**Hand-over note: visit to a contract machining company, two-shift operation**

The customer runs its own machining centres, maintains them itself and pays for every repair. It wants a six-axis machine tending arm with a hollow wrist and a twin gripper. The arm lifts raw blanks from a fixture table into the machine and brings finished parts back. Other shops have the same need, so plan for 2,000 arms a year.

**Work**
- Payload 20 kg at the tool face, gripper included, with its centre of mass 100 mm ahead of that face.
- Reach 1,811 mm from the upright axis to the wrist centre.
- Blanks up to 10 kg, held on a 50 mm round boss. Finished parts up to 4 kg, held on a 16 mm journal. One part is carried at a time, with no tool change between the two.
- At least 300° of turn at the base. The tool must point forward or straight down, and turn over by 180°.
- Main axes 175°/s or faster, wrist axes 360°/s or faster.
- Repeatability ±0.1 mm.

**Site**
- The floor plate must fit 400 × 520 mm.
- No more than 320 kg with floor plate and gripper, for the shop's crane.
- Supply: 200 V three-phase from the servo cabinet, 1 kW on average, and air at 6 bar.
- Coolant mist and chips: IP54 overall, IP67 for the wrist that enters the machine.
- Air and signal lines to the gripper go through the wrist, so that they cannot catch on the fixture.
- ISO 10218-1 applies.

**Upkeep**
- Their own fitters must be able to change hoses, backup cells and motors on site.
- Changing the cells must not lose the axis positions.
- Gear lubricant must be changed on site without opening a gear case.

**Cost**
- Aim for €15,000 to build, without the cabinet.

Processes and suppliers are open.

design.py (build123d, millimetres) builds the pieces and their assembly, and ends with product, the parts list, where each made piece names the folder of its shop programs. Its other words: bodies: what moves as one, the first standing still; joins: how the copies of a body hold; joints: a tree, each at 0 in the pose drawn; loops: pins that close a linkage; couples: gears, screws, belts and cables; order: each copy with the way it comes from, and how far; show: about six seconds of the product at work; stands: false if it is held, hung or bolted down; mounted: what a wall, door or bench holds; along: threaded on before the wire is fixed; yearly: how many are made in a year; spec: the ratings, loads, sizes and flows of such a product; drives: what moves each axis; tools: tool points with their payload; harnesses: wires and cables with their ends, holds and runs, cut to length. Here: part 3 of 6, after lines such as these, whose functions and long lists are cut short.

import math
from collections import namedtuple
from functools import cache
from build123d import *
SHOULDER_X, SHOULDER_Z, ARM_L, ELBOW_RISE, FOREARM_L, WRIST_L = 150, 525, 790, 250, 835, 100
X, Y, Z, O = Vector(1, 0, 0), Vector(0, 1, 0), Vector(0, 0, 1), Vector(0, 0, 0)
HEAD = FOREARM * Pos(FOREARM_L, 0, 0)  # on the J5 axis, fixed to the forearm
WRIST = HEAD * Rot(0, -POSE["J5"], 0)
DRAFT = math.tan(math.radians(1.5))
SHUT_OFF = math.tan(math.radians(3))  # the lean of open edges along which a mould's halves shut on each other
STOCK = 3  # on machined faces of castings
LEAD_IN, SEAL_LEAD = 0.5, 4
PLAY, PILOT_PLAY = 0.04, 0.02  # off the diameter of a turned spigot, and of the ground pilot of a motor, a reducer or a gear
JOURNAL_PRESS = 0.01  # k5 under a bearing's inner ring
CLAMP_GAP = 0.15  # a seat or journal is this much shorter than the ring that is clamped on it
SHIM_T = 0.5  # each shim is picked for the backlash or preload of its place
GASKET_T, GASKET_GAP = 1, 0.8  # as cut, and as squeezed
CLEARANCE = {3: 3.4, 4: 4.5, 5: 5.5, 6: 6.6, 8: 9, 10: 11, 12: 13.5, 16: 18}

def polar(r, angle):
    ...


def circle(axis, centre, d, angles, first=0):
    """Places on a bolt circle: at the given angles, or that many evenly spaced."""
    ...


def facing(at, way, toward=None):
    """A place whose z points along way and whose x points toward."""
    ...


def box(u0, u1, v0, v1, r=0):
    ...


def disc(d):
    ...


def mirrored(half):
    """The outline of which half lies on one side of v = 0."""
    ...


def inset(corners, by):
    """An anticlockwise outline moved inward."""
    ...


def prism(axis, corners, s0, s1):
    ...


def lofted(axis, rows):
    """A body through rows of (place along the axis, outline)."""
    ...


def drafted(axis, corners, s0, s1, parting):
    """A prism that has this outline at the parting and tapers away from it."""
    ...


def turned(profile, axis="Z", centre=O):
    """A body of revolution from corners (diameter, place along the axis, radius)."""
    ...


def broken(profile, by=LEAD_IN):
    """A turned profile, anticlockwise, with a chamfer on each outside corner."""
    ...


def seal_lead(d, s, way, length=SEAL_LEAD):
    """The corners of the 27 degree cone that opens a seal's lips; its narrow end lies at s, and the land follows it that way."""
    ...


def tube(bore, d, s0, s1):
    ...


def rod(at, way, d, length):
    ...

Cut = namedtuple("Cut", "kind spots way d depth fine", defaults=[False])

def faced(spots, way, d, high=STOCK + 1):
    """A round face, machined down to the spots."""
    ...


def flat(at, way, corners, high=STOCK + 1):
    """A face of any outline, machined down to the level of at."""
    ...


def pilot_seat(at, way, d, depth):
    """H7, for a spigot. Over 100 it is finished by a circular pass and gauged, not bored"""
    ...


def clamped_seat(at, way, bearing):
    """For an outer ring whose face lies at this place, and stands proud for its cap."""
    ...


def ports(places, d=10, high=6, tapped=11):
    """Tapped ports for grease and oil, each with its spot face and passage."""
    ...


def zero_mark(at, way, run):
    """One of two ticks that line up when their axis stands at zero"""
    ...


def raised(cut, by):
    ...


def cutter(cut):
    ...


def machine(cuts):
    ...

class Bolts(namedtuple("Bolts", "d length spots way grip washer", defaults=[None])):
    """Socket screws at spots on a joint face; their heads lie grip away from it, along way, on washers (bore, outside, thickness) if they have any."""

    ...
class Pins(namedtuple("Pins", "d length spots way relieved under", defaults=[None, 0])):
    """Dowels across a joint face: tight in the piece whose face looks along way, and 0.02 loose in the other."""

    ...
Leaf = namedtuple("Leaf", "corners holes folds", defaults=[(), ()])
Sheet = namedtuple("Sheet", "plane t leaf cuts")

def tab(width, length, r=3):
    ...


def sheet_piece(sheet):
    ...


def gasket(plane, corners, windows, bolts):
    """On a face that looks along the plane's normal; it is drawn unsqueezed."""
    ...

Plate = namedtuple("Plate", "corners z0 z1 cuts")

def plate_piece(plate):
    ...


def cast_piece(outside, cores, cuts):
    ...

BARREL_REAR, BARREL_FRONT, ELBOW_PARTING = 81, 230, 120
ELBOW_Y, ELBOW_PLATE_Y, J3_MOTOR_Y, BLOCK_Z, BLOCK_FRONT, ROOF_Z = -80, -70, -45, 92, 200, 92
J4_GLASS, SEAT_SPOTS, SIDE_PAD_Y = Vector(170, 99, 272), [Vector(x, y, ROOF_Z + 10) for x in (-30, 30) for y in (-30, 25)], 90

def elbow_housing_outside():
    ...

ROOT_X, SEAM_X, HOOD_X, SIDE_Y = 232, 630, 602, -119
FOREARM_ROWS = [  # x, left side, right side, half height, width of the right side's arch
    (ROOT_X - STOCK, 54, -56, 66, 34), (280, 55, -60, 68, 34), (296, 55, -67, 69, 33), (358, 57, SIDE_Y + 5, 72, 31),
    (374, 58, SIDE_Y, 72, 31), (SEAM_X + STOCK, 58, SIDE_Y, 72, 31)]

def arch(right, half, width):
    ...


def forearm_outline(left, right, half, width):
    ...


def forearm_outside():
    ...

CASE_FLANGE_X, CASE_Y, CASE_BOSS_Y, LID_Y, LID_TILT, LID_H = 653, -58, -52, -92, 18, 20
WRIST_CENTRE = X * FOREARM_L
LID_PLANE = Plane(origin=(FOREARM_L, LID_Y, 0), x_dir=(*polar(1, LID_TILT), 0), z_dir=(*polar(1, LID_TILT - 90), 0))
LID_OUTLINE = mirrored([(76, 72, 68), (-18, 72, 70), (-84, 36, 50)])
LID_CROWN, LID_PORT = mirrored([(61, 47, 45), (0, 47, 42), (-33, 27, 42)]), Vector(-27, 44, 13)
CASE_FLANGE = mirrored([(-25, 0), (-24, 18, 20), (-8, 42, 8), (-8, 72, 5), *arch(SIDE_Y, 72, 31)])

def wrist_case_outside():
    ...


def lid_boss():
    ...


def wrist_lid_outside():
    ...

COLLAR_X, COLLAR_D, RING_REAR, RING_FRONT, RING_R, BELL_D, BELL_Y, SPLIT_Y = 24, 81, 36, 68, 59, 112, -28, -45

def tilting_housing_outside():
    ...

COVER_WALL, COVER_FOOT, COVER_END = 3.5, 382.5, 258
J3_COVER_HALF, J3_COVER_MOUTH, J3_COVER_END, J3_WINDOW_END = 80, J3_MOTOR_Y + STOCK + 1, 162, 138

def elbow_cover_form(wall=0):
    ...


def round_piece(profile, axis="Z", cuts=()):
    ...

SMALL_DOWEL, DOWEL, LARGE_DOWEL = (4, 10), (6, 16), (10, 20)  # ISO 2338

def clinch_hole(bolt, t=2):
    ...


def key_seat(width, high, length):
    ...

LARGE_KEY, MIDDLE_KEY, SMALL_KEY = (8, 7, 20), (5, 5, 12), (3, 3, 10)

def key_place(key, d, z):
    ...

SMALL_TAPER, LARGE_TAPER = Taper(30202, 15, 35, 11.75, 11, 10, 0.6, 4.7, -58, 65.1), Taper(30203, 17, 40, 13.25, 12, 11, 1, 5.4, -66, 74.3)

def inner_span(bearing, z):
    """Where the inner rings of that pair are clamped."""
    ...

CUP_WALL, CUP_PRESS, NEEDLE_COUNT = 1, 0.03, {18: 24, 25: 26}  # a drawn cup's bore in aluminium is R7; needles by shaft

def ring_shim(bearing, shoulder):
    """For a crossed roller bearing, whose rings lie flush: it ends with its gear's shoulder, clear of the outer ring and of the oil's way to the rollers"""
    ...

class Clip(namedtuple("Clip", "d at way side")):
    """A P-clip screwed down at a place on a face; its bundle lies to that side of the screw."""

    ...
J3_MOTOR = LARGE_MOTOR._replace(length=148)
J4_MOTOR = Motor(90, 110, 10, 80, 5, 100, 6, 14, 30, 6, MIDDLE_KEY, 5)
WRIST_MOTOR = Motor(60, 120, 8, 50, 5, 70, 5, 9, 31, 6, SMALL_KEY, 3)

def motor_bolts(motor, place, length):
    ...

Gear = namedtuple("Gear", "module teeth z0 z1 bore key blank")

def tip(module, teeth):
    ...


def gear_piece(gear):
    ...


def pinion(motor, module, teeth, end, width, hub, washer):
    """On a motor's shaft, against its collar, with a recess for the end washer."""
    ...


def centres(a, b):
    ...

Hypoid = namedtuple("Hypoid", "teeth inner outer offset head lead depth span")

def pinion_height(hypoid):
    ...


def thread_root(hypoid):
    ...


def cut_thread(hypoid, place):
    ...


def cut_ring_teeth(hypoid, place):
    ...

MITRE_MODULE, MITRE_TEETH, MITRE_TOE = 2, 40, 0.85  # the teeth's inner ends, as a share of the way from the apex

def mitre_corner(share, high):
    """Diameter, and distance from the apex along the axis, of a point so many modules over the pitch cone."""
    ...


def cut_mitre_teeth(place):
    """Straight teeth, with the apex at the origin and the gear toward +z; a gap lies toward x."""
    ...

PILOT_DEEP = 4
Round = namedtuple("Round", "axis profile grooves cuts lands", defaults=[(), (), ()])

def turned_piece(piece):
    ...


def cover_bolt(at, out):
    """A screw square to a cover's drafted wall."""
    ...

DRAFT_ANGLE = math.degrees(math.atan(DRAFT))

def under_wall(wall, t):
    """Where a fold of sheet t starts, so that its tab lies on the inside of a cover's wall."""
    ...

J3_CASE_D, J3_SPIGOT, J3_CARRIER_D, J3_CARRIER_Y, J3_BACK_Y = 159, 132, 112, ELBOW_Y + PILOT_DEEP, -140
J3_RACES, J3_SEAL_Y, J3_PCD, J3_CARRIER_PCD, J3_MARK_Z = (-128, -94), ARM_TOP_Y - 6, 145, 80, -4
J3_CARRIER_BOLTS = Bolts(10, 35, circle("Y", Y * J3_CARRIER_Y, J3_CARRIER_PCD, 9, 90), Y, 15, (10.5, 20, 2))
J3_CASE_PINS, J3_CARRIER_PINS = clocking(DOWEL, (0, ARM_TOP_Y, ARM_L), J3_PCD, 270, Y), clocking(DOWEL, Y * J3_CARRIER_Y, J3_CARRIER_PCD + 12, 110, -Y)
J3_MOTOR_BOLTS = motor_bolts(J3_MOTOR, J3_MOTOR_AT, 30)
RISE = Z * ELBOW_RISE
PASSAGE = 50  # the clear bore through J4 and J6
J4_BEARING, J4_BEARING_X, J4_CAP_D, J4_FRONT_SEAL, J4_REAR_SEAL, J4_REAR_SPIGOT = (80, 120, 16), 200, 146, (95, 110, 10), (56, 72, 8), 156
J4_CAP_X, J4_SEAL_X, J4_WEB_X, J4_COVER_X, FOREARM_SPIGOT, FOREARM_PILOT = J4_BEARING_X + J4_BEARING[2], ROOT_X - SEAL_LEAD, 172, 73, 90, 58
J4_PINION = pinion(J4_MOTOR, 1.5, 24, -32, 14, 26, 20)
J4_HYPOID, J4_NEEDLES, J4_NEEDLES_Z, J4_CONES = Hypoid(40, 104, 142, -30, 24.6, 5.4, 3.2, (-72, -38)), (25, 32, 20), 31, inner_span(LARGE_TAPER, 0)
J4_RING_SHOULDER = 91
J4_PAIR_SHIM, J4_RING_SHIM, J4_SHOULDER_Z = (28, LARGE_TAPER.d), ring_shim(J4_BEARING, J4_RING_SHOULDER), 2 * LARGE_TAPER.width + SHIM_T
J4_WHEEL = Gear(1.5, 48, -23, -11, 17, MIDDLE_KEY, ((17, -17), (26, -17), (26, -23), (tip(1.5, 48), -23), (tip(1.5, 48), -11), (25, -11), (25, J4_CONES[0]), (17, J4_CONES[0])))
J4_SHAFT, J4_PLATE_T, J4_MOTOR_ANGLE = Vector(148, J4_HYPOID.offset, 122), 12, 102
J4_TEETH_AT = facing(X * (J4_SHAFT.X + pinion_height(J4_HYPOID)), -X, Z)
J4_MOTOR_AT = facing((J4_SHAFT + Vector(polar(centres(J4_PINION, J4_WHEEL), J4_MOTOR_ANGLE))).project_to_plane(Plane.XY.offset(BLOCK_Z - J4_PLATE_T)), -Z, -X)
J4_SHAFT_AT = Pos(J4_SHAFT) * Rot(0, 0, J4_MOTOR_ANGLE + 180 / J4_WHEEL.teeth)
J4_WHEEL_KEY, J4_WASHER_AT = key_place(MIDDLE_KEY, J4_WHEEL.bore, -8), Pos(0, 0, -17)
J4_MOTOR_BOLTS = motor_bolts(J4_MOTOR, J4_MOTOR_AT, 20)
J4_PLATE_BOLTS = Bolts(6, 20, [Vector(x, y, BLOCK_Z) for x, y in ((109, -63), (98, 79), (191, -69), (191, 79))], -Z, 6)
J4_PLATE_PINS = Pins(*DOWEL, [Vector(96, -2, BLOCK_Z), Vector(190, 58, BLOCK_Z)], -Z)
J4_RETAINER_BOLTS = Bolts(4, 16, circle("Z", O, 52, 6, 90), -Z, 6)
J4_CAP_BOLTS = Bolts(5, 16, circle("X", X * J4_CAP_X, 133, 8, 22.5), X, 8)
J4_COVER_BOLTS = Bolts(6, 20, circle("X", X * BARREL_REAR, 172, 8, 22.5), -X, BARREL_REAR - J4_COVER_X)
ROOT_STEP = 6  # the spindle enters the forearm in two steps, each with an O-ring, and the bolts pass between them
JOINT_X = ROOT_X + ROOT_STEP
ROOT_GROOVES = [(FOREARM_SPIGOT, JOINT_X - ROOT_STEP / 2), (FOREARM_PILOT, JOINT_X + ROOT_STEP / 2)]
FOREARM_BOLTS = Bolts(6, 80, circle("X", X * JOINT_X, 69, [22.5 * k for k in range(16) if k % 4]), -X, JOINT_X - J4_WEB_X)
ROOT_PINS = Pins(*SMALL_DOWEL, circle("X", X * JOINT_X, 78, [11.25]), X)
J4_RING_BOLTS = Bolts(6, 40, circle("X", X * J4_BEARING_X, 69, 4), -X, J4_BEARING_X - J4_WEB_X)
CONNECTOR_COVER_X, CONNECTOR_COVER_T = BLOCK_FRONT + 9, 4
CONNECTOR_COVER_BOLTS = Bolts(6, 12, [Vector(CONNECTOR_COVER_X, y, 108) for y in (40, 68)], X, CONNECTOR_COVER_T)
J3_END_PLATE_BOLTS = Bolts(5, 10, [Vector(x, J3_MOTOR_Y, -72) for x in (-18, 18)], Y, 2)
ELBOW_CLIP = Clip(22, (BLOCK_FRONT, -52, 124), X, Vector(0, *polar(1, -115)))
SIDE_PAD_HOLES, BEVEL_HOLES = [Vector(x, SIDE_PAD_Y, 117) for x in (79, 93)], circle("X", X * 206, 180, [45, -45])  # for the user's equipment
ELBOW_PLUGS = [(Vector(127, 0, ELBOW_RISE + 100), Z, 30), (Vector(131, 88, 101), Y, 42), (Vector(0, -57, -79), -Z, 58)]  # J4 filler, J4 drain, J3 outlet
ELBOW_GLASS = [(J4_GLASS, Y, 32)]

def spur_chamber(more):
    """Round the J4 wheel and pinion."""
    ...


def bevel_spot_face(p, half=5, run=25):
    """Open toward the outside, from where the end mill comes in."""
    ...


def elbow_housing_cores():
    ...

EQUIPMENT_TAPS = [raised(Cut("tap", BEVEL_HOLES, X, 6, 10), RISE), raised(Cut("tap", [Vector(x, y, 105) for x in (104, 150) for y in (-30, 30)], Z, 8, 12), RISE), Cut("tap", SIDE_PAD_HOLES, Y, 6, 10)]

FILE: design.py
ELBOW_HOUSING_CUTS = [
    *(raised(cut, RISE) for cut in (
        faced([X * BARREL_FRONT], X, 180), pilot_seat(X * BARREL_FRONT, X, J4_CAP_D, BARREL_FRONT - J4_CAP_X + CLAMP_GAP), clamped_seat(X * J4_CAP_X, X, J4_BEARING),
        Cut("bore", [X * J4_BEARING_X], X, 110, 10), J4_CAP_BOLTS.tapped(), zero_mark((BARREL_FRONT, 0, 75), X, Z * 7), *map(bevel_spot_face, BEVEL_HOLES),
        faced([X * BARREL_REAR], -X, 214), pilot_seat(X * BARREL_REAR, -X, J4_REAR_SPIGOT, 8), J4_COVER_BOLTS.tapped(),
        *(flat((x, 0, 105), Z, box(-14, 14, -44, 44, 8), 3) for x in (104, 150)))),
    *(flat(Z * BLOCK_Z, -Z, area) for area in (box(100.5, 214, -78, 100, 10), box(89, 130, -30, 100, 10), box(160, 214, -106, -60, 10))),
    Cut("flat", [Z * BLOCK_Z], -Z, spur_chamber(0), J4_SHAFT.Z - BLOCK_Z),
    Cut("seat", [J4_SHAFT], -Z, LARGE_TAPER.d, J4_SHOULDER_Z), Cut("seat", [J4_SHAFT + Z * J4_SHOULDER_Z], -Z, J4_NEEDLES[1] - CUP_PRESS, 44),
    raised(J4_RETAINER_BOLTS.tapped(), J4_SHAFT), J4_PLATE_BOLTS.tapped(), J4_PLATE_PINS.tight(), Cut("drill", [Vector(150, 25, J4_SHAFT.Z)], -Z, 9, 16),  # drains the sump
    flat(Y * J3_MOTOR_Y, Y, box(-68, 110, -92, 71, 11)), pilot_seat(Y * J3_MOTOR_Y, Y, J3_MOTOR.pilot, 6), Cut("seat", [Y * (J3_MOTOR_Y - 6)], Y, 46, 33),  # the datum for the reducer's seat
    J3_MOTOR_BOLTS.tapped(), J3_CARRIER_BOLTS.sunk(12), J3_CARRIER_BOLTS.clear(), J3_END_PLATE_BOLTS.tapped(),
    faced([Y * ELBOW_Y], -Y, 128), pilot_seat(Y * ELBOW_Y, -Y, J3_CARRIER_D, PILOT_DEEP), J3_CARRIER_PINS.tight(), zero_mark((-69, ELBOW_PLATE_Y - 2, J3_MARK_Z), -Y, X * -12),
    flat((86, SIDE_PAD_Y, 117), Y, box(-18, 18, -14, 14, 10), 3), *EQUIPMENT_TAPS,
    flat(X * CONNECTOR_COVER_X, X, box(20, 86, 88, 128, 6), 3), CONNECTOR_COVER_BOLTS.tapped(), flat(ELBOW_CLIP.at, X, box(-28, 16, -38, 16, 6), 3), ELBOW_CLIP.bolts().tapped(),
    *ports(ELBOW_PLUGS), *ports(ELBOW_GLASS, 16)]
ELBOW_HOUSING_HOLES = [Cut("tap", SEAT_SPOTS, Z, 8, 12)]


def make_elbow_housing():
    return cast_piece(elbow_housing_outside(), elbow_housing_cores(), ELBOW_HOUSING_CUTS + ELBOW_HOUSING_HOLES)


J4_JOURNAL_X, J4_TAIL_X = J4_BEARING_X - SHIM_T + CLAMP_GAP, J4_COVER_X - SEAL_LEAD
J4_SPINDLE = Round("X", broken([(PASSAGE, J4_TAIL_X), *seal_lead(J4_REAR_SEAL[0], J4_TAIL_X, 1), (J4_REAR_SEAL[0], J4_JOURNAL_X), (J4_BEARING[0], J4_JOURNAL_X), (J4_BEARING[0], J4_CAP_X),
                                (J4_FRONT_SEAL[0], J4_CAP_X), *seal_lead(J4_FRONT_SEAL[0], ROOT_X, -1), (FOREARM_SPIGOT, ROOT_X), (FOREARM_SPIGOT, JOINT_X),
                                (FOREARM_PILOT - PLAY, JOINT_X), (FOREARM_PILOT - PLAY, JOINT_X + ROOT_STEP), (PASSAGE, JOINT_X + ROOT_STEP)]),
                   ROOT_GROOVES, [Cut("drill", FOREARM_BOLTS.spots, X, CLEARANCE[6], JOINT_X - J4_JOURNAL_X + 0.5), Cut("drill", circle("X", X * JOINT_X, 69, 4), X, CLEARANCE[6], 20),
                                  Cut("tap", circle("X", X * (JOINT_X - 20), 69, 4), X, 6, 20), ROOT_PINS.tight()],
                   [(J4_REAR_SEAL[0], J4_COVER_X, J4_COVER_X + J4_REAR_SEAL[2]), (J4_BEARING[0], J4_BEARING_X, J4_CAP_X), (J4_FRONT_SEAL[0], J4_CAP_X, J4_SEAL_X)])  # with the journal between its lands
J4_SEAL_CAP = Round("X", broken([(106, J4_CAP_X), (J4_CAP_D - PLAY, J4_CAP_X), (J4_CAP_D - PLAY, BARREL_FRONT), (J4_FRONT_SEAL[1], BARREL_FRONT),
                                 (J4_FRONT_SEAL[1], J4_SEAL_X - J4_FRONT_SEAL[2]), (106, J4_SEAL_X - J4_FRONT_SEAL[2])]), cuts=[J4_CAP_BOLTS.sunk(6), J4_CAP_BOLTS.clear()])
J4_REAR_O_RING_X = BARREL_REAR + 3
REAR_BRACKET_BOLTS = Bolts(5, 10, [Vector(J4_COVER_X, y, -51) for y in (-14, 14)], -X, 3)
J4_REAR_COVER = Round("X", broken([(J4_REAR_SEAL[1], J4_COVER_X), (186, J4_COVER_X), (186, BARREL_REAR), (J4_REAR_SPIGOT - PLAY, BARREL_REAR), (J4_REAR_SPIGOT - PLAY, BARREL_REAR + 7), (62, BARREL_REAR + 7),
                                   (62, J4_COVER_X + J4_REAR_SEAL[2]), (J4_REAR_SEAL[1], J4_COVER_X + J4_REAR_SEAL[2])], 0.8), [(J4_REAR_SPIGOT, J4_REAR_O_RING_X)], [J4_COVER_BOLTS.clear(), REAR_BRACKET_BOLTS.tapped()])
J4_RETAINER = Sheet(Plane.XY.offset(-J4_RETAINER_BOLTS.grip), J4_RETAINER_BOLTS.grip, Leaf(disc(64), [(0, 0, 28)]), [J4_RETAINER_BOLTS.clear()])


def make_j4_spindle():
    return turned_piece(J4_SPINDLE)


def make_j4_seal_cap():
    return turned_piece(J4_SEAL_CAP)


def make_j4_rear_cover():
    return turned_piece(J4_REAR_COVER)


def make_j4_retainer():
    return sheet_piece(J4_RETAINER)


def make_j4_ring_shim():
    return sheet_piece(J4_RING_SHIM)


def make_j4_pinion():
    return gear_piece(J4_PINION)


def make_j4_wheel():
    return gear_piece(J4_WHEEL)


# Hypoid and mitre gears are cut to these drawings and lapped in pairs by a gear maker, as no hob cuts them
def make_j4_ring_gear():
    bore, face, back = J4_REAR_SEAL[0] + PILOT_PLAY, J4_TEETH_AT.position.X, J4_BEARING_X - SHIM_T
    with BuildPart() as gear:
        add(turned([(bore, J4_WEB_X), (100, J4_WEB_X), (J4_HYPOID.inner, face + 4), (J4_HYPOID.inner, face), (J4_HYPOID.outer, face), (J4_HYPOID.outer, 182), (J4_RING_SHOULDER, 184),
                    (J4_RING_SHOULDER, back), (bore + 1, back), (bore, back - 0.5)], "X"))
        machine([FOREARM_BOLTS.clear(), J4_RING_BOLTS.clear()])
        cut_ring_teeth(J4_HYPOID, J4_TEETH_AT)
    return gear.part


def hypoid_pinion(hypoid, teeth_at, taper, cones, needles, needles_z, wheel, key_at, end):
    """The end screw clamps the wheel and both inner rings to its shoulder; its hardened journal runs in the needles."""
    z, seat, journal = end.spots[0].Z, wheel.bore - 0.02, taper.bore + JOURNAL_PRESS
    nose, root = teeth_at.position.Z + hypoid.span[1], thread_root(hypoid)
    with BuildPart() as shaft:
        add(turned([(0, z), (seat - 1, z), (seat, z + 0.5), (seat, cones[0] + 0.5), (journal, cones[0] + 1), (journal, cones[1]), (22, cones[1]), (22, needles_z - 3), (needles[0], needles_z - 1),
                    (needles[0], needles_z + needles[2]), (hypoid.head, needles_z + needles[2] + 1), (hypoid.head, nose - hypoid.depth), (root - 0.5, nose), (0, nose)]))
        add(key_at * key_seat(*wheel.key), mode=Mode.SUBTRACT)
        machine([end])
        cut_thread(hypoid, teeth_at)
    return shaft.part


J4_SHAFT_END = Cut("tap", [J4_WASHER_AT.position + Z * 0.5], -Z, 6, 14)


def make_j4_hypoid_pinion():
    return hypoid_pinion(J4_HYPOID, J4_SHAFT_AT.inverse() * Pos(RISE) * J4_TEETH_AT, LARGE_TAPER, J4_CONES, J4_NEEDLES, J4_NEEDLES_Z, J4_WHEEL, J4_WHEEL_KEY, J4_SHAFT_END)


PLATE_CLIP = Clip(22, (172, 98, BLOCK_Z - J4_PLATE_T), -Z, X)
J4_MOTOR_PLATE = Plate([(90, -19, 6), (101, -27, 10.5), (101, -77, 10), (199, -77, 8), (199, 108, 6), (160, 108, 6), (140, 87, 12), (90, 87, 8)], BLOCK_Z - J4_PLATE_T, BLOCK_Z, [
    Cut("seat", [J4_MOTOR_AT.position], -Z, J4_MOTOR.pilot, 6), Cut("bore", [J4_MOTOR_AT.position + Z * 6], -Z, 44, 6.5), J4_MOTOR_BOLTS.tapped(14), J4_PLATE_BOLTS.sunk(6), J4_PLATE_BOLTS.clear(),
    J4_PLATE_PINS.through(J4_PLATE_T), PLATE_CLIP.bolts().tapped(14)])


def make_j4_motor_plate():
    return plate_piece(J4_MOTOR_PLATE)


REAR_CLIPS = [Clip(12, (34, -27, -9), Z, Y), Clip(8, (34, 23, -9), Z, -Y)]
# Its slanted leaf passes clear under the spindle's tail.
REAR_BRACKET = Sheet(Plane.YZ.offset(J4_COVER_X - 3), 3, Leaf([(-24, -61, 5), (24, -61, 5), (32, -43, 5), (32, -36), (-36, -36), (-36, -43, 5)],
                     folds=[(3, -40, Leaf(tab(68, 27.4, 0), folds=[(2, -50, Leaf(tab(68, 24.5, 5)))]))]), [REAR_BRACKET_BOLTS.clear(), *(clinch_hole(clip.bolts(), 3) for clip in REAR_CLIPS)])


def make_rear_bracket():
    return sheet_piece(REAR_BRACKET)


CONNECTOR_COVER_Y = 156
OUTLETS = [Vector(x, CONNECTOR_COVER_Y + CONNECTOR_COVER_T, 52) for x in (108, 134)]  # air and signals for a tool
CONNECTOR_COVER = Sheet(Plane.YZ.offset(CONNECTOR_COVER_X), CONNECTOR_COVER_T, Leaf(
    [(28, -72, 4), *((CONNECTOR_COVER_Y - CONNECTOR_COVER_T, z) for z in (-72, 84)), (104, 84, 10), (80, 120, 5), (28, 120, 5), (28, 84, 2), (42, 84), (42, 78), (36, 78), (36, 46), (42, 46), (42, 40), (28, 40, 2)],
    folds=[(9, 55, Leaf(tab(32, 48, 6))), (1, -90, Leaf(tab(156, 120, 4), [(84 - p.Z, CONNECTOR_COVER_X - CONNECTOR_COVER_T - p.X, 14.4) for p in OUTLETS]))]), [CONNECTOR_COVER_BOLTS.clear()])


def make_connector_cover():
    return sheet_piece(CONNECTOR_COVER)


J3_SCREW_Y = J3_MOTOR_Y + 15
J3_COVER_BOLTS = [cover_bolt((side * (J3_COVER_HALF - COVER_WALL - 15 * DRAFT), J3_SCREW_Y, -96), X * side) for side in (1, -1)]
J3_TAB_X = under_wall(J3_COVER_HALF, 2) - 4 * DRAFT
J3_END_PLATE = Sheet(Plane.XZ.offset(-J3_MOTOR_Y - 2), 2, Leaf(
    [(J3_TAB_X, -110), (J3_TAB_X, -66), (-J3_TAB_X, -66), (-J3_TAB_X, -110), (-68, -110), (-68, -135, 20), (68, -135, 20), (68, -110)],
    folds=[(k, -90 - DRAFT_ANGLE, Leaf(tab(44, 20))) for k in (0, 2)]), [J3_END_PLATE_BOLTS.clear(), *map(clinch_hole, J3_COVER_BOLTS)])
ELBOW_COVER_CUTS = [bolt.clear() for bolt in J3_COVER_BOLTS]


def make_j3_end_plate():
    return sheet_piece(J3_END_PLATE)


def elbow_cover_window():
    """For the J3 cables, behind the connector cover"""
    mouth, low, high = J3_MOTOR_Y - 5, -84, 25
    lean = (J3_WINDOW_END - mouth) * SHUT_OFF
    return prism("X", [(mouth, low), (J3_WINDOW_END, low + lean, 8), (J3_WINDOW_END, high - lean, 8), (mouth, high)], 60, 100)


def make_elbow_cover():
    return cast_piece(elbow_cover_form(), [elbow_cover_form(COVER_WALL), elbow_cover_window()], ELBOW_COVER_CUTS)


# ---------------------------------------------------------------- forearm: the J5 and J6 motors lie under its cover, beside the conduit

FOREARM_WALL, CROSS_WALL_X, BULKHEAD_X, DIVIDER_Y, ROOM_Z = 6, (352, 364), 610, -29, 62
ROOM_X, ROOM_STOCK = 412, 2  # from here on the motors' room is milled to size
MOTOR_ROOM = box(ROOM_X, BULKHEAD_X, -ROOM_Z, ROOM_Z, 8)
MOTOR_FACE = box(BULKHEAD_X - 17, BULKHEAD_X, -ROOM_Z - 6, ROOM_Z + 6, 8)  # the cutter runs on past the flanges' edges
WINDOW_X, WINDOW_Y, CONDUIT_D, CONDUIT_END = 376, -86, 42, 700

COVER_SHOULDER_X = WINDOW_X - 0.5
# J5 lies above the middle and J6 below. J6's ring gear stands out beyond J5's, so that its pinion's shaft passes over J5's teeth
WRIST_HYPOIDS, RING_FACES_Y = (Hypoid(50, 74, 92, 24, 17.6, 3.3, 2, (-46, -29.5)), Hypoid(38, 51, 66, -19, 17.6, 3.5, 2, (-34, -15))), (-83.2, -86.2)
SHAFT_SPOTS = [Vector(SEAM_X, y - pinion_height(hypoid), hypoid.offset) for hypoid, y in zip(WRIST_HYPOIDS, RING_FACES_Y)]
CHAMBER_DEEP, WRIST_MOTOR_Z, SEALING_RING = 24, 31, (5.1, 9, 1)
WRIST_CONES = inner_span(SMALL_TAPER, CHAMBER_DEEP)


def wrist_spur_pair(driving, driven):
    across = tip(1, driven)
    blank = ((12, 9), (21, 9), (21, 4), (across, 4), (across, 14), (19, 14), (19, WRIST_CONES[0]), (12, WRIST_CONES[0]))
    return pinion(WRIST_MOTOR, 1, driving, -34, 11, 18, 12), Gear(1, driven, 4, 14, 12, SMALL_KEY, blank)


# Both pairs have the same centres. J5's is the slower, as its train also bears J6's reaction.
WRIST_SPURS = (J5_PINION, J5_WHEEL), (WRIST_PINION, WRIST_WHEEL) = wrist_spur_pair(21, 39), wrist_spur_pair(26, 34)
MOTOR_SPOTS = [Vector(SEAM_X, p.Y + math.sqrt(centres(WRIST_PINION, WRIST_WHEEL) ** 2 - (z - p.Z) ** 2), z) for p, z in zip(SHAFT_SPOTS, (WRIST_MOTOR_Z, -WRIST_MOTOR_Z))]
WRIST_MOTOR_AT = [facing((BULKHEAD_X, p.Y, p.Z), -X, Z) for p in MOTOR_SPOTS]
WRIST_MOTOR_BOLTS = [motor_bolts(WRIST_MOTOR, place, 20)._replace(way=X, grip=13, washer=SEALING_RING) for place in WRIST_MOTOR_AT]  # from the seam into the motors' flanges, on copper rings
SEAM_BOLTS = Bolts(8, 35, [Vector(SEAM_X, y, side * z) for y, z in ((-73, 63), (-49, 63), (-19, 53)) for side in (1, -1)], X, CASE_FLANGE_X - SEAM_X)
SEAM_PINS = Pins(*DOWEL, [Vector(SEAM_X, -19, side * 65) for side in (1, -1)], X)
# The cover's screws clamp brass sleeves, which stop it when its foam gasket is squeezed by a third
FOAM_T, FOAM_GAP, SLEEVE_D, SLEEVE_L, SLEEVE_FLANGE, SLEEVE_PRESS = 1.5, 1, 5.5, 4, (4.3, 8, 0.8), 0.1
FOREARM_COVER_BOLTS = Bolts(4, 12, [Vector(x, WINDOW_Y, z) for x in range(396, 589, 64) for z in (-66.5, 66.5)], -Y, SLEEVE_L + SLEEVE_FLANGE[2], SLEEVE_FLANGE)
COVER_MOUTH_Y, COVER_EAR_D, END_SEAL_T, END_SEAL_GAP, LABEL_FIELD = WINDOW_Y - FOAM_GAP, 11.2, 2, 1.3, box(420, 540, -13, 13, 4)
HATCH, HATCH_WINDOW, HATCH_Z, HATCH_T = box(470, 570, -74, -30, 6), box(484, 556, -61, -43, 8.5), 70.5, 2
HATCH_BOLTS = Bolts(4, 10, [Vector(x, y, HATCH_Z) for x in range(478, 563, 28) for y in (-67, -37)], Z, HATCH_T + GASKET_GAP)
FOREARM_PLUGS = [(Vector(620, -61, 70), Z, 18)]
FOREARM_CLIP = Clip(12, (394, DIVIDER_Y - 10, -15), -Y, Z)


def forearm_cores():
    def tunnel(lug):
        return mirrored([(52, 27, 4), (14, 66, 4), (lug, 66, 3), (lug, 42, 8), (DIVIDER_Y + FOREARM_WALL, 17, 20)])

    rows = [(JOINT_X + 22, *FOREARM_ROWS[0][1:]), *FOREARM_ROWS[1:3], (CROSS_WALL_X[0], 57, -108, 71, 31)]
    return [lofted("X", [(x, inset(forearm_outline(*sizes), FOREARM_WALL + 1)) for x, *sizes in rows]),
            prism("X", box(WINDOW_Y + 6, DIVIDER_Y, -56, 56, 10), CROSS_WALL_X[0] - 2, WINDOW_X + 7),
            prism("X", box(-104, -60, -34, 34, 16), CROSS_WALL_X[0] - 2, WINDOW_X - 7),
            prism("Y", box(WINDOW_X + 4, ROOM_X + 9, -ROOM_Z, ROOM_Z, 1), -140, DIVIDER_Y)
            - prism("Y", box(FOREARM_CLIP.at[0] - 9, FOREARM_CLIP.at[0] + 9, -24, 12, 4), FOREARM_CLIP.at[1] - 2, 0),  # the clip's boss
            prism("Y", inset(MOTOR_ROOM, ROOM_STOCK), -140, DIVIDER_Y - ROOM_STOCK),
            lofted("X", [(x, tunnel(lug)) for x, lug in ((CROSS_WALL_X[1], -21), (560, -21), (595, -8), (SEAM_X + 30, -8))]),
            rod(X * 200, X, CONDUIT_D + 2, 170)]


FOREARM_CUTS = [
    faced([X * ROOT_X], -X, 150), Cut("seat", [X * ROOT_X], -X, FOREARM_SPIGOT + PLAY, ROOT_STEP), Cut("seat", [X * JOINT_X], -X, FOREARM_PILOT, ROOT_STEP + 1),
    Cut("bore", [X * (JOINT_X + ROOT_STEP + 1)], -X, PASSAGE, 16), FOREARM_BOLTS.tapped(), ROOT_PINS.loose(),
    flat(X * SEAM_X, X, box(-128, 2, -82, 82, 10)), Cut("seat", MOTOR_SPOTS, X, WRIST_MOTOR.pilot, 23), Cut("far mouth", [place.position for place in WRIST_MOTOR_AT], X, WRIST_MOTOR.pilot, 1),
    *(cut for bolts in WRIST_MOTOR_BOLTS for cut in (bolts.sunk(8), bolts.clear()._replace(depth=15))), SEAM_BOLTS.tapped(), SEAM_PINS.tight(),
    flat(Y * WINDOW_Y, -Y, box(COVER_SHOULDER_X, BULKHEAD_X, -86, 86, 10), 34),
    flat(Y * (DIVIDER_Y - ROOM_STOCK), -Y, MOTOR_ROOM, DIVIDER_Y - ROOM_STOCK - WINDOW_Y), flat(Y * DIVIDER_Y, -Y, MOTOR_ROOM, ROOM_STOCK),  # its walls, then its floor
    flat(Y * DIVIDER_Y, -Y, MOTOR_FACE, DIVIDER_Y - WINDOW_Y),
    FOREARM_COVER_BOLTS.tapped(), flat(FOREARM_CLIP.at, -Y, box(-14, 14, -14, 32, 10.5), 3), FOREARM_CLIP.bolts().tapped(),
    flat(Z * HATCH_Z, Z, inset(HATCH, -1), 2.5), Cut("flat", [Z * HATCH_Z], Z, HATCH_WINDOW, 11), HATCH_BOLTS.tapped(11), *ports(FOREARM_PLUGS, high=3),
    zero_mark((ROOT_X - 1, 0, FOREARM_ROWS[0][3] + 0.3), Z, X * 12)]


def make_forearm():
    return cast_piece(forearm_outside(), forearm_cores(), FOREARM_CUTS)


def forearm_cover_form(wall=0):
    """An arched shell that is open toward the bulkhead, with an ear and a dimple for each screw and a sunk field for the label."""
    x0, x1, mouth = WINDOW_X + wall, BULKHEAD_X - END_SEAL_GAP + wall, COVER_MOUTH_Y + bool(wall)
    with BuildPart() as form:
        add(prism("X", inset(forearm_outline(*FOREARM_ROWS[-1][1:]), wall), x0 - 1, x1 + 1))
        add(drafted("Y", box(x0, x1, -80, 80), SIDE_Y - 2, mouth, mouth), mode=Mode.INTERSECT)
        if wall:  # inside, the end wall blends into the arch
            fillet([edge for edge in faces().sort_by(Axis.X)[0].edges() if edge.center().Y < mouth - 0.1], wall / 2)
        for p in FOREARM_COVER_BOLTS.seats():
            if not wall:
                add(turned([(0, 0), (COVER_EAR_D, 0), (COVER_EAR_D + 0.2, mouth - p.Y), (0, mouth - p.Y)], "Y", p))
            dimple = inset(box(p.X - 4.5, p.X + 4.5, *sorted((p.Z - math.copysign(4.5, p.Z), 2 * p.Z)), 4.4), -0.8 * wall)
            add(lofted("Y", [(p.Y + 1.5 * wall, dimple), (p.Y - 20, inset(dimple, -1))]), mode=Mode.SUBTRACT)
        add(lofted("Y", [(SIDE_Y + 1 + wall, inset(LABEL_FIELD, -wall)), (SIDE_Y - 1 + wall, inset(LABEL_FIELD, -2 - wall))]), mode=Mode.SUBTRACT)
    return form.part


FOREARM_COVER_CUTS = [FOREARM_COVER_BOLTS.clear()._replace(d=SLEEVE_D)]


def make_forearm_cover():
    return cast_piece(forearm_cover_form(), [forearm_cover_form(COVER_WALL)], FOREARM_COVER_CUTS)


def make_cover_sleeve():
    (bore, flange, t), d = SLEEVE_FLANGE, SLEEVE_D + SLEEVE_PRESS
    return round_piece([(bore, -SLEEVE_L), (d - 0.3, -SLEEVE_L), (d, 0.4 - SLEEVE_L), (d, 0), (flange, 0), (flange, t), (bore, t)])


FOREARM_HATCH = Sheet(Plane.XY.offset(HATCH_Z + GASKET_GAP), HATCH_T, Leaf(HATCH), [HATCH_BOLTS.clear()])
# Gaskets under the hatch and the cover, and a self-adhesive arch on the cover's open end
HATCH_GASKET = gasket(Plane.XY.offset(HATCH_Z), HATCH, [HATCH_WINDOW], HATCH_BOLTS)
COVER_GASKET = Sheet(Plane.XZ.offset(-WINDOW_Y), FOAM_T, Leaf(mirrored([(WINDOW_X + 4, ROOM_Z, 1), (BULKHEAD_X, ROOM_Z, 1), (BULKHEAD_X, 71, 1), (WINDOW_X, 71, 1)]),
                                                                [(p.X, p.Z, SLEEVE_D) for p in FOREARM_COVER_BOLTS.spots]), [])
COVER_ARCH = [(COVER_MOUTH_Y, 70.8, 0.5), (-92.2, 66.9, 5), *arch(SIDE_Y, 72, 0)[1:]]
END_SEAL = Sheet(Plane.YZ.offset(BULKHEAD_X - END_SEAL_GAP), END_SEAL_T,
                 Leaf([*mirrored(COVER_ARCH), *mirrored([(COVER_MOUTH_Y, 66.8, 0.5), (-89.6, 64.6, 2), *arch(SIDE_Y + COVER_WALL, 69.4, 0)[1:]])[::-1]]), [])


def make_hatch_gasket():
    return sheet_piece(HATCH_GASKET)


def make_cover_gasket():
    return sheet_piece(COVER_GASKET)


def make_cover_end_seal():
    return sheet_piece(END_SEAL)


def make_forearm_hatch():
    return sheet_piece(FOREARM_HATCH)


def make_guide_tube():
    """Its slit cuff snaps into the forearm's cross wall; straight, and smooth inside"""
    x0, x1, hole = CROSS_WALL_X[0] - 0.5, CROSS_WALL_X[1] + 0.5, CONDUIT_D + 2
    ribs = [corner for x in range(560, CONDUIT_END, 5) for corner in ((CONDUIT_D - 4, x), (CONDUIT_D, x + 1), (CONDUIT_D, x + 3), (CONDUIT_D - 4, x + 4))]
    with BuildPart() as conduit:
        add(turned([(28, x1 + 16), (hole - 4, x1 + 1), (hole - 4, x0 - 4), (hole - 2, x0 - 4), (hole + 1.6, x0), (hole - 0.2, x0), (hole - 0.2, x1), (hole + 1.6, x1), (hole + 1.6, x1 + 4),
                    (CONDUIT_D - 4, x1 + 14), *ribs, (28, CONDUIT_END - 1)], "X"))
        add([prism("X", box(-hole, hole, -1, 1), x0 - 5, x1).rotate(Axis.X, a) for a in (0, 45, 90, 135)], mode=Mode.SUBTRACT)
    return conduit.part


# ---------------------------------------------------------------- wrist: two spur pairs, two hypoid sets, a mitre pair

WRIST_NEEDLES, WRIST_NEEDLES_Z, WRIST_SHOULDER_Z = (18, 24, 16), 132, CHAMBER_DEEP + 2 * SMALL_TAPER.width + SHIM_T
WRIST_TEETH_AT = [facing(Y * y, -Y, X) for y in RING_FACES_Y]
MESH_WAYS = [shaft - motor for shaft, motor in zip(SHAFT_SPOTS, MOTOR_SPOTS)]
WRIST_ROTOR_AT = [facing(place.position, -X, way) for place, way in zip(WRIST_MOTOR_AT, MESH_WAYS)]
WRIST_SHAFT_AT = [facing(p, X, -way) * Rot(0, 0, 180 / wheel.teeth) for p, way, (_, wheel) in zip(SHAFT_SPOTS, MESH_WAYS, WRIST_SPURS)]
WRIST_WHEEL_KEY, WRIST_WASHER_AT = key_place(SMALL_KEY, WRIST_WHEEL.bore, 16.5), Pos(0, 0, WRIST_WHEEL.blank[0][1])
WRIST_RETAINER_BOLTS = Bolts(5, 20, [Vector(SEAM_X + CHAMBER_DEEP, y, z) for y, z in ((-105, 3), (-78.5, 1), (-90, 49.5), (-89, -42.5))], -X, 8)  # three round each bearing
CHAMBER = [(-72.5, -31, 14), (-68, 34, 16), (-90, 60, 6.5), (-110.5, 32, 16), (-113, 3.5, 12), (-112.5, -28.5, 16), (-88.5, -53, 6.5)]
SEAM_GASKET_T, SEAM_GAP = 0.5, 0.45
J5_BEARING, J5_BEARING_Y, J5_SEAL, J5_WEB_Y, HUB_NOSE, HUB_STEP_Y = (60, 90, 13), -72, (70, 80, 5), -79, 42, -69
J5_RING_SHOULDER = 69
WRIST_PAIR_SHIM, J5_RING_SHIM, CROSS_SHIM, RING_BACK_Y = (25, SMALL_TAPER.d), ring_shim(J5_BEARING, J5_RING_SHOULDER), (SMALL_TAPER.bore, 21), J5_BEARING_Y - SHIM_T
J5_CLAMP_BOLTS = Bolts(4, 12, circle("Y", Y * J5_BEARING_Y, 100, 8, 22.5), -Y, 4)
J5_RING_BOLTS = Bolts(4, 14, circle("Y", Y * HUB_STEP_Y, 51, 12), -Y, 6)
BELL_PCD = 98
BELL_BOLTS = Bolts(5, 16, circle("Y", Y * SPLIT_Y, BELL_PCD, [78, 112, 146, 180, 214, 248, 282]), Y, 10)
HUB_BOLTS = Bolts(5, 12, circle("Y", Y * SPLIT_Y, BELL_PCD, [42, 60, -42, -60]), -Y, 2.4)  # under the J6 ring, so from the hub's side
BELL_PINS, LOW_HEAD = Pins(*SMALL_DOWEL, circle("Y", Y * SPLIT_Y, BELL_PCD, [163]), -Y), 3.5
LID_BOLTS = Bolts(4, 14, [Vector(u, v) for u, v in mirrored([(66, 20), (44, 53), (-4, 65), (-62, 38), (-76, 0)])], Z, 5)  # in the lid's frame
LID_AT = LID_PLANE.offset(GASKET_GAP).location
LID_PLUGS = [(LID_PORT, Z, 13)]


def wrist_case_cores():
    return [turned([(0, -150), (104, -150), (104, J5_BEARING_Y - STOCK), (72, J5_BEARING_Y - STOCK), (72, -30), (0, -30)], "Y", WRIST_CENTRE),
            prism("X", box(-110, -64, -44, 44, 18), 686, 752),
            *(prism("X", box(-69, -60, *span, 4), SEAM_X - 30, 696) for span in ((24, 42), (-42, -24))), prism("X", box(-76, -66, -12, 12, 4.5), 740, 787)]  # oil ways


WRIST_CASE_CUTS = [
    flat(X * (SEAM_X + SEAM_GAP), -X, box(-128, 2, -82, 82, 10), STOCK + 2), Cut("flat", [X * SEAM_X], -X, CHAMBER, CHAMBER_DEEP), Cut("bore", MOTOR_SPOTS, -X, 36, 18),
    Cut("bore", [p + X * 18 for p in MOTOR_SPOTS], -X, 24, CHAMBER_DEEP - 18),
    Cut("seat", [p + X * CHAMBER_DEEP for p in SHAFT_SPOTS], -X, SMALL_TAPER.d, WRIST_SHOULDER_Z - CHAMBER_DEEP),
    Cut("drill", [p + X * WRIST_SHOULDER_Z for p in SHAFT_SPOTS], -X, WRIST_NEEDLES[1] + 1, 10), Cut("ream", [p + X * (WRIST_NEEDLES_Z - 11) for p in SHAFT_SPOTS], -X, WRIST_NEEDLES[1] - CUP_PRESS, 42),
    WRIST_RETAINER_BOLTS.tapped(), Cut("drill", SEAM_BOLTS.spots, -X, CLEARANCE[8], SEAM_BOLTS.grip + 2.5), SEAM_PINS.loose(),
    flat((CASE_FLANGE_X, -34, 0), Y, box(0, 20, -86, 86, 8.5), 28), *(flat((CASE_FLANGE_X, -81, 0), Y, box(0, 20, *span, 8.5), 47) for span in ((48, 86), (-86, -48))),
    *(raised(cut, WRIST_CENTRE) for cut in (
        faced([Y * CASE_BOSS_Y], Y, 128, 3), Cut("seat", [Y * CASE_BOSS_Y], Y, J5_SEAL[1], 8), zero_mark((0, CASE_BOSS_Y, 55), Y, Z * 9),
        faced([Y * (J5_BEARING_Y + CLAMP_GAP)], -Y, 112, 44), clamped_seat(Y * J5_BEARING_Y, -Y, J5_BEARING), J5_CLAMP_BOLTS.tapped()))]
LID_FACE_CUTS = [flat(O, Z, box(-104, 88, -84, 84, 20)), LID_BOLTS.tapped(10)]  # in the lid's plane


def make_wrist_case():
    with BuildPart() as case:
        add(cast_piece(wrist_case_outside(), wrist_case_cores(), WRIST_CASE_CUTS))
        add([LID_PLANE.location * tool for cut in LID_FACE_CUTS for tool in cutter(cut)], mode=Mode.SUBTRACT)
    return case.part


def wrist_lid_cores():
    return [lofted("Z", [(-8, box(-60, 60, -57, 57, 56)), (7, box(-52, 57, -52, 52, 51)), (14, box(-28, 50, -39, 39, 38))]) - lid_boss()]


def screw_pocket(seat):
    """Open toward the lid's rim."""
    out = Vector(seat.X, seat.Y).normalized()
    return flat(seat, Z, [(*list(out * u + Z.cross(out) * v)[:2], r) for u, v, r in box(-5, 18, -5, 5, 4.5)], 15)


WRIST_LID_CUTS = [flat(O, -Z, box(-94, 86, -82, 82, 20)), *(screw_pocket(p) for p in LID_BOLTS.seats() if p.X > 0),
                  LID_BOLTS._replace(spots=[p for p in LID_BOLTS.spots if p.X < 0]).sunk(15), LID_BOLTS.clear(), *ports(LID_PLUGS, high=8, tapped=14)[:2]]


def make_wrist_lid():
    return cast_piece(wrist_lid_outside(), wrist_lid_cores(), WRIST_LID_CUTS)


LID_GASKET = gasket(Plane.XY.offset(-GASKET_GAP), LID_OUTLINE, [box(-60, 60, -56, 56, 56)], LID_BOLTS)
WRIST_RETAINER = Sheet(Plane.YZ.offset(WRIST_RETAINER_BOLTS.heads()[0].X), WRIST_RETAINER_BOLTS.grip,
                       Leaf(inset(CHAMBER, 0.5), [(p.Y, p.Z, 21) for p in SHAFT_SPOTS]), [WRIST_RETAINER_BOLTS.clear()])
SEAM_GASKET = Sheet(Plane.YZ.offset(SEAM_X + (SEAM_GAP - SEAM_GASKET_T) / 2), SEAM_GASKET_T, Leaf(CASE_FLANGE, [
    [(-82.5, -49.5, 4), (-47, -49.5, 18), (-42, 49.5, 18), (-78.5, 49.5, 4), *inset(CHAMBER, -0.5)[2:]], *((p.Y, p.Z, CLEARANCE[8]) for p in SEAM_BOLTS.spots), *((p.Y, p.Z, SEAM_PINS.d + 0.5) for p in SEAM_PINS.spots)]), [])


def make_seam_gasket():
    return sheet_piece(SEAM_GASKET)


def make_lid_gasket():
    return sheet_piece(LID_GASKET)


def make_wrist_retainer():
    return sheet_piece(WRIST_RETAINER)


def make_j5_pinion():
    return gear_piece(J5_PINION)


def make_j5_wheel():
    return gear_piece(J5_WHEEL)


def make_wrist_pinion():
    return gear_piece(WRIST_PINION)


def make_wrist_wheel():
    return gear_piece(WRIST_WHEEL)


WRIST_SHAFT_END = Cut("tap", [WRIST_WASHER_AT.position + Z * 0.5], -Z, 5, 12)


def make_pinion_shaft(k):
    teeth_at = WRIST_SHAFT_AT[k].inverse() * Pos(WRIST_CENTRE) * WRIST_TEETH_AT[k]
    return hypoid_pinion(WRIST_HYPOIDS[k], teeth_at, SMALL_TAPER, WRIST_CONES, WRIST_NEEDLES, WRIST_NEEDLES_Z, WRIST_WHEEL, WRIST_WHEEL_KEY, WRIST_SHAFT_END)


J5_SHOULDER_Y, HUB_FLANGE_Y, HUB_LEAD, BELL_SPIGOT = J5_BEARING_Y + J5_BEARING[2], CASE_BOSS_Y + 1, 3.5, 88
CROSS_CUPS_Y = (SPLIT_Y - SMALL_TAPER.width, J5_BEARING_Y + SMALL_TAPER.width)
J5_HUB = Round("Y", broken([(SMALL_TAPER.d, J5_BEARING_Y), (HUB_NOSE - PILOT_PLAY, J5_BEARING_Y), (HUB_NOSE - PILOT_PLAY, HUB_STEP_Y), (J5_BEARING[0], HUB_STEP_Y), (J5_BEARING[0], J5_SHOULDER_Y),
                            *seal_lead(J5_SEAL[0], J5_SHOULDER_Y, 1, HUB_LEAD), (J5_SEAL[0], HUB_FLANGE_Y), (BELL_D - 2, HUB_FLANGE_Y), (BELL_D - 2, SPLIT_Y), (BELL_SPIGOT - PLAY, SPLIT_Y),
                            (BELL_SPIGOT - PLAY, SPLIT_Y + 2.5), (84, SPLIT_Y + 2.5), (84, SPLIT_Y), (SMALL_TAPER.d, SPLIT_Y), (SMALL_TAPER.d, CROSS_CUPS_Y[0]), (30, CROSS_CUPS_Y[0]),
                            (30, CROSS_CUPS_Y[1]), (SMALL_TAPER.d, CROSS_CUPS_Y[1])], 0.4),
               cuts=[J5_RING_BOLTS.tapped(), faced(HUB_BOLTS.heads(), -Y, 9, 3.6), HUB_BOLTS.clear(), BELL_BOLTS.tapped(8), BELL_PINS.through(SPLIT_Y - HUB_FLANGE_Y)],
               lands=[(J5_SEAL[0], J5_SHOULDER_Y + HUB_LEAD, HUB_FLANGE_Y - 0.5)])
J5_CLAMP_RING = Round("Y", broken(tube(82, 110, J5_BEARING_Y - J5_CLAMP_BOLTS.grip, J5_BEARING_Y), 0.3), cuts=[J5_CLAMP_BOLTS.clear()])


def make_j5_hub():
    return turned_piece(J5_HUB)


def make_j5_clamp_ring():
    return turned_piece(J5_CLAMP_RING)


def make_j5_ring_shim():
    return sheet_piece(J5_RING_SHIM)


def make_j5_ring_gear():
    """It is centred on the hub's nose, and clamps the bearing's inner ring."""
    (hypoid, _), (face, _), boss = WRIST_HYPOIDS, RING_FACES_Y, HUB_STEP_Y - CLAMP_GAP
    with BuildPart() as gear:
        add(turned([(34, J5_WEB_Y), (hypoid.inner, J5_WEB_Y), (hypoid.inner, face), (hypoid.outer, face), (hypoid.outer, -76.6), (80, -76.6), (80, -74), (J5_RING_SHOULDER, RING_BACK_Y),
                    (J5_BEARING[0] - 0.2, RING_BACK_Y), (J5_BEARING[0] - 0.2, boss), (HUB_NOSE + 0.8, boss), (HUB_NOSE, boss - 0.4), (HUB_NOSE, RING_BACK_Y), (34, RING_BACK_Y)], "Y"))
        machine([J5_RING_BOLTS.sunk(5), J5_RING_BOLTS.clear()])
        cut_ring_teeth(hypoid, WRIST.inverse() * HEAD * WRIST_TEETH_AT[0])
    return gear.part


CROSS_AT = facing(O, Y, X)  # z runs along the J5 axis
CROSS_END_Y = RING_FACES_Y[1]
CROSS_END = Cut("tap", [Z * (CROSS_END_Y + 0.3)], -Z, 5, 13)
# The ring gear is pressed on the serration, tight on both flanks, and is drawn off by two threads in its web.
SERRATION_PRESS, J6_WEB = 0.03, (-83.8, -79.5)
PULLER_THREADS = Cut("tap", circle("Z", Z * J6_WEB[0], 42, 2), -Z, 4, J6_WEB[1] - J6_WEB[0])


def serration(play=0):
    """DIN 5480 W 15 x 0.8 x 17 between the J6 ring gear and the cross shaft, with straight flanks"""
    teeth, root, top = 17, 13.2, 14.8
    corners = [polar(d / 2 + play, (k + share) * 360 / teeth) for k in range(teeth) for d, share in ((root, -0.35), (top, -0.15), (top, 0.15), (root, 0.35))]
    return prism("Z", corners, CROSS_END_Y, J5_BEARING_Y)


def make_j6_ring_gear():
    hypoid, face, web = WRIST_HYPOIDS[1], CROSS_END_Y, J6_WEB
    with BuildPart() as gear:
        add(turned([(0, face), (30, face), (34, web[0]), (hypoid.inner, web[0]), (hypoid.inner, face), (hypoid.outer, face), (hypoid.outer, web[1]), (32, web[1]), (32, -74),
                    (CROSS_SHIM[1], RING_BACK_Y), (0, RING_BACK_Y)]))
        add(serration(-SERRATION_PRESS / 2), mode=Mode.SUBTRACT)
        machine([PULLER_THREADS])
        cut_ring_teeth(hypoid, (WRIST * CROSS_AT).inverse() * HEAD * WRIST_TEETH_AT[1])
    return gear.part


# Between the inner rings the bearings' widths leave 5 to 5.64. A shim of 0.5 to 1.2 is picked for the measured gap, and the spacer is ground to give the preload
PRELOAD_SHIM_Y = SPLIT_Y - SMALL_TAPER.inner - SHIM_T
CROSS_SPACER = Round("Z", broken(tube(SMALL_TAPER.bore + 0.1, 20, J5_BEARING_Y + SMALL_TAPER.inner, PRELOAD_SHIM_Y), 0.3))


def make_cross_spacer():
    return turned_piece(CROSS_SPACER)


def mitre_rim():
    """From under the teeth's inner ends, over their tips, to under their outer ends."""
    return [mitre_corner(share, high) for share, high in ((MITRE_TOE, -2.5), (MITRE_TOE, 1), (1, 1), (1, -2.5))]


def make_cross_shaft():
    d, end, shoulder = SMALL_TAPER.bore + JOURNAL_PRESS, CROSS_END.spots[0].Z, SPLIT_Y + SHIM_T
    rim = [(across, -s) for across, s in reversed(mitre_rim())]
    with BuildPart() as shaft:
        add(turned([(0, end), (d - 1, end), (d, end + 0.5), (d, shoulder), (CROSS_SHIM[1], shoulder), (CROSS_SHIM[1], rim[0][1]), *rim, (0, rim[-1][1])]))
        add(rod(Z * end, Z, d + 1, J5_BEARING_Y - end) - serration(), mode=Mode.SUBTRACT)
        machine([CROSS_END])
        cut_mitre_teeth(facing(O, -Z, X))
    return shaft.part


J6_BEARING, J6_BEARING_X, J6_SEAL, J6_RING_D, J6_SPIGOT, J6_PCD = (70, 100, 13), 71, (80, 95, 8), 114, 88, 107
J6_REAR_SEAL, J6_REAR_SEAL_X = (55, 63, 5), COLLAR_X + 2  # the seal's back lies on a shoulder, level with the start of the mitre ring's land
J6_REAR_SEAT_X = J6_REAR_SEAL_X + J6_REAR_SEAL[2]
COLLAR_BOLTS = Bolts(3, 6, circle("X", X * COLLAR_X, 72, [35, 70, 105, -35, -70, -105]), -X, 2)
J6_CAP_X, MITRE_X = J6_BEARING_X + J6_BEARING[2], 74
J6_CAP_BOLTS = Bolts(3, 30, circle("X", X * RING_FRONT, J6_PCD, [22.5 * k for k in range(-6, 7)]), X, 21)
J6_SHORT_BOLTS = Bolts(3, 12, circle("X", X * J6_CAP_X, J6_PCD, [157.5, 180, 202.5]), X, 5)
FLANGE_BOLTS = Bolts(4, 30, circle("X", X * MITRE_X, 61, 8, 22.5), X, 21)
TOOL_PCD, TOOL_PINS = 68, Pins(*SMALL_DOWEL, circle("X", X * WRIST_L, 72, [11.25 + 90]), X)
FLANGE_TAPS = Cut("tap", circle("X", X * WRIST_L, TOOL_PCD, 8), X, 5, 11)
WRIST_PLUGS = [(Vector(52, -12, RING_R - 3), Z, 20)]
GUIDE_X, BUSH_HOLE, BUSH_BORE, BUSH_L = 30, 48, 45, 12
GUIDE_CLIP = Clip(17, (GUIDE_X, 48, 17), -X, -Z)  # an eye, in which the tool's lines slide and turn


def tilting_housing_cores():
    return [turned([(0, 0), (PASSAGE, 0), (PASSAGE, 36), (70, 36), (78, 42), (78, 90), (0, 90)], "X"), turned([(0, -70), (76, -70), (76, -41), (70, -38), (0, -38)], "Y")]


TILTING_HOUSING_CUTS = [
    faced([X * RING_FRONT], X, 150), Cut("seat", [X * RING_FRONT], X, J6_SPIGOT, 3), faced([X * 34.5], X, 84, 31), faced([X * 32], X, 76, 3),
    faced([X * J6_REAR_SEAT_X], X, J6_REAR_SEAL[1] + 2, 3), Cut("seat", [X * J6_REAR_SEAT_X], X, J6_REAR_SEAL[1], J6_REAR_SEAL[2]),
    Cut("bore", [X * J6_REAR_SEAL_X], X, J6_REAR_SEAL[0] + 2, 5), J6_CAP_BOLTS.tapped(), flat(X * COLLAR_X, -X, box(BELL_Y + 0.5, 50, -42, 42, 10.5), 6), COLLAR_BOLTS.tapped(),
    faced([Y * SPLIT_Y], -Y, BELL_D + 1, 7), Cut("seat", [Y * SPLIT_Y], -Y, BELL_SPIGOT, 3.5), faced([Y * -35.5], -Y, 84, 7), Cut("trench", [Y * -35.5], -Y, (62, 78), 3.5),
    HUB_BOLTS.tapped(), BELL_PINS.tight(),
    Cut("drill", BELL_BOLTS.spots, -Y, CLEARANCE[5], BELL_BOLTS.grip), BELL_BOLTS.sunk(8), *ports(WRIST_PLUGS, high=4),
    flat(GUIDE_CLIP.at, -X, box(-8.5, 14, -52, 18, 10.5), GUIDE_X - COLLAR_X), GUIDE_CLIP.bolts().tapped(), zero_mark((0, SPLIT_Y - 1, BELL_D / 2 - 0.5), Z, Y * 8)]


def make_tilting_housing():
    return cast_piece(tilting_housing_outside(), tilting_housing_cores(), TILTING_HOUSING_CUTS)


SEAL_PLATE = Sheet(Plane.YZ.offset(COLLAR_X - COLLAR_BOLTS.grip), COLLAR_BOLTS.grip, Leaf(mirrored([(39, COLLAR_D / 2, 39), (BELL_Y + 0.7, COLLAR_D / 2, 27)]), [(0, 0, BUSH_HOLE)]), [COLLAR_BOLTS.clear()])


def make_seal_plate():
    """It keeps chips and the tool's lines off the rear seal."""
    return sheet_piece(SEAL_PLATE)


def make_wrist_bush():
    """The tool's lines slide over its mouth, clear of the seal plate's edge. Four fingers spring from its far end and catch behind the plate"""
    d, catch, root = BUSH_HOLE, SEAL_PLATE.t + 0.05, BUSH_L - 2
    fingers, windows = (prism("X", box(-d, d, -half, half), start, root) for half, start in ((4, catch), (5, 1)))
    barbs = turned([(d - 1, catch), (d + 0.8, catch), (d - 1, root)], "X") & fingers
    with BuildPart() as bush:
        add(turned([(BUSH_BORE, BUSH_L), (BUSH_BORE, -2.5, 2.4), (d + 5, -2.5, 1.5), (d + 5, 0), (d - 0.1, 0), (d - 0.1, BUSH_L - 1), (d - 1.2, BUSH_L)], "X"))
        for angle in (0, 90):
            add(barbs.rotate(Axis.X, angle))
            add((windows - fingers).rotate(Axis.X, angle), mode=Mode.SUBTRACT)
    return bush.part


J6_BEARING_HOUSING = Round("X", broken([(84, RING_FRONT - 2.5), (J6_SPIGOT - PLAY, RING_FRONT - 2.5), (J6_SPIGOT - PLAY, RING_FRONT), (J6_RING_D, RING_FRONT), (J6_RING_D, J6_CAP_X - CLAMP_GAP),
                                        (J6_BEARING[1], J6_CAP_X - CLAMP_GAP), (J6_BEARING[1], J6_BEARING_X), (84, J6_BEARING_X)], 0.4),
                           cuts=[Cut("drill", [p + X * 16 for p in J6_CAP_BOLTS.spots], X, CLEARANCE[3], 16.5), J6_SHORT_BOLTS.tapped()])
J6_CAP_END, J6_ZERO = J6_CAP_X + 10, Vector(0, *polar(1, 11.25))
J6_SEAL_CAP = Round("X", broken([(90, J6_CAP_X), (J6_RING_D, J6_CAP_X), (J6_RING_D, J6_CAP_X + 5), (100, J6_CAP_X + 5), (100, J6_CAP_END), (J6_SEAL[1], J6_CAP_END),
                                 (J6_SEAL[1], J6_CAP_END - J6_SEAL[2]), (90, J6_CAP_END - J6_SEAL[2])], 0.4),
                    cuts=[J6_SHORT_BOLTS._replace(spots=circle("X", X * J6_CAP_X, J6_PCD, 16)).clear(), zero_mark(X * (J6_CAP_X + 5) + J6_ZERO * 53.5, X, J6_ZERO * 4)])
TOOL_FLANGE = Round("X", broken([(PASSAGE, MITRE_X + CLAMP_GAP), (J6_BEARING[0], MITRE_X + CLAMP_GAP), (J6_BEARING[0], J6_CAP_X), *seal_lead(J6_SEAL[0], J6_CAP_X, 1), (J6_SEAL[0], WRIST_L), (PASSAGE, WRIST_L)]),
                    cuts=[FLANGE_BOLTS.sunk(5), FLANGE_BOLTS.clear(), FLANGE_TAPS, TOOL_PINS.tight(), zero_mark(X * WRIST_L + J6_ZERO * 36, X, J6_ZERO * 5)],
                    lands=[(J6_SEAL[0], J6_CAP_X + SEAL_LEAD, J6_CAP_END)])


def make_j6_bearing_housing():
    return turned_piece(J6_BEARING_HOUSING)


def make_j6_seal_cap():
    return turned_piece(J6_SEAL_CAP)


def make_tool_flange():
    return turned_piece(TOOL_FLANGE)


def make_mitre_ring():
    """The rear seal's lip runs on its ground tube."""
    rim, land, pilot = mitre_rim(), J6_REAR_SEAL[0], J6_BEARING[0] - PILOT_PLAY
    with BuildPart() as gear:
        add(turned([(PASSAGE, COLLAR_X + 0.5), (land - 1.5, COLLAR_X + 0.5), (land, J6_REAR_SEAL_X), (land, rim[0][1]), *rim, (rim[-1][0], 62), (76, 64), (76, J6_BEARING_X),
                    (pilot, J6_BEARING_X), (pilot, MITRE_X - 0.4), (pilot - 0.8, MITRE_X), (PASSAGE, MITRE_X)], "X"))
        machine([FLANGE_BOLTS.tapped()])
        cut_mitre_teeth(facing(O, X, -Y) * Rot(0, 0, 180 / MITRE_TEETH))
    return gear.part


# ---------------------------------------------------------------- the tool: a plate with a two-jaw and a three-jaw air gripper

Gripper = namedtuple("Gripper", "d high bore stroke jaw jaws pcd screws grooves finger")
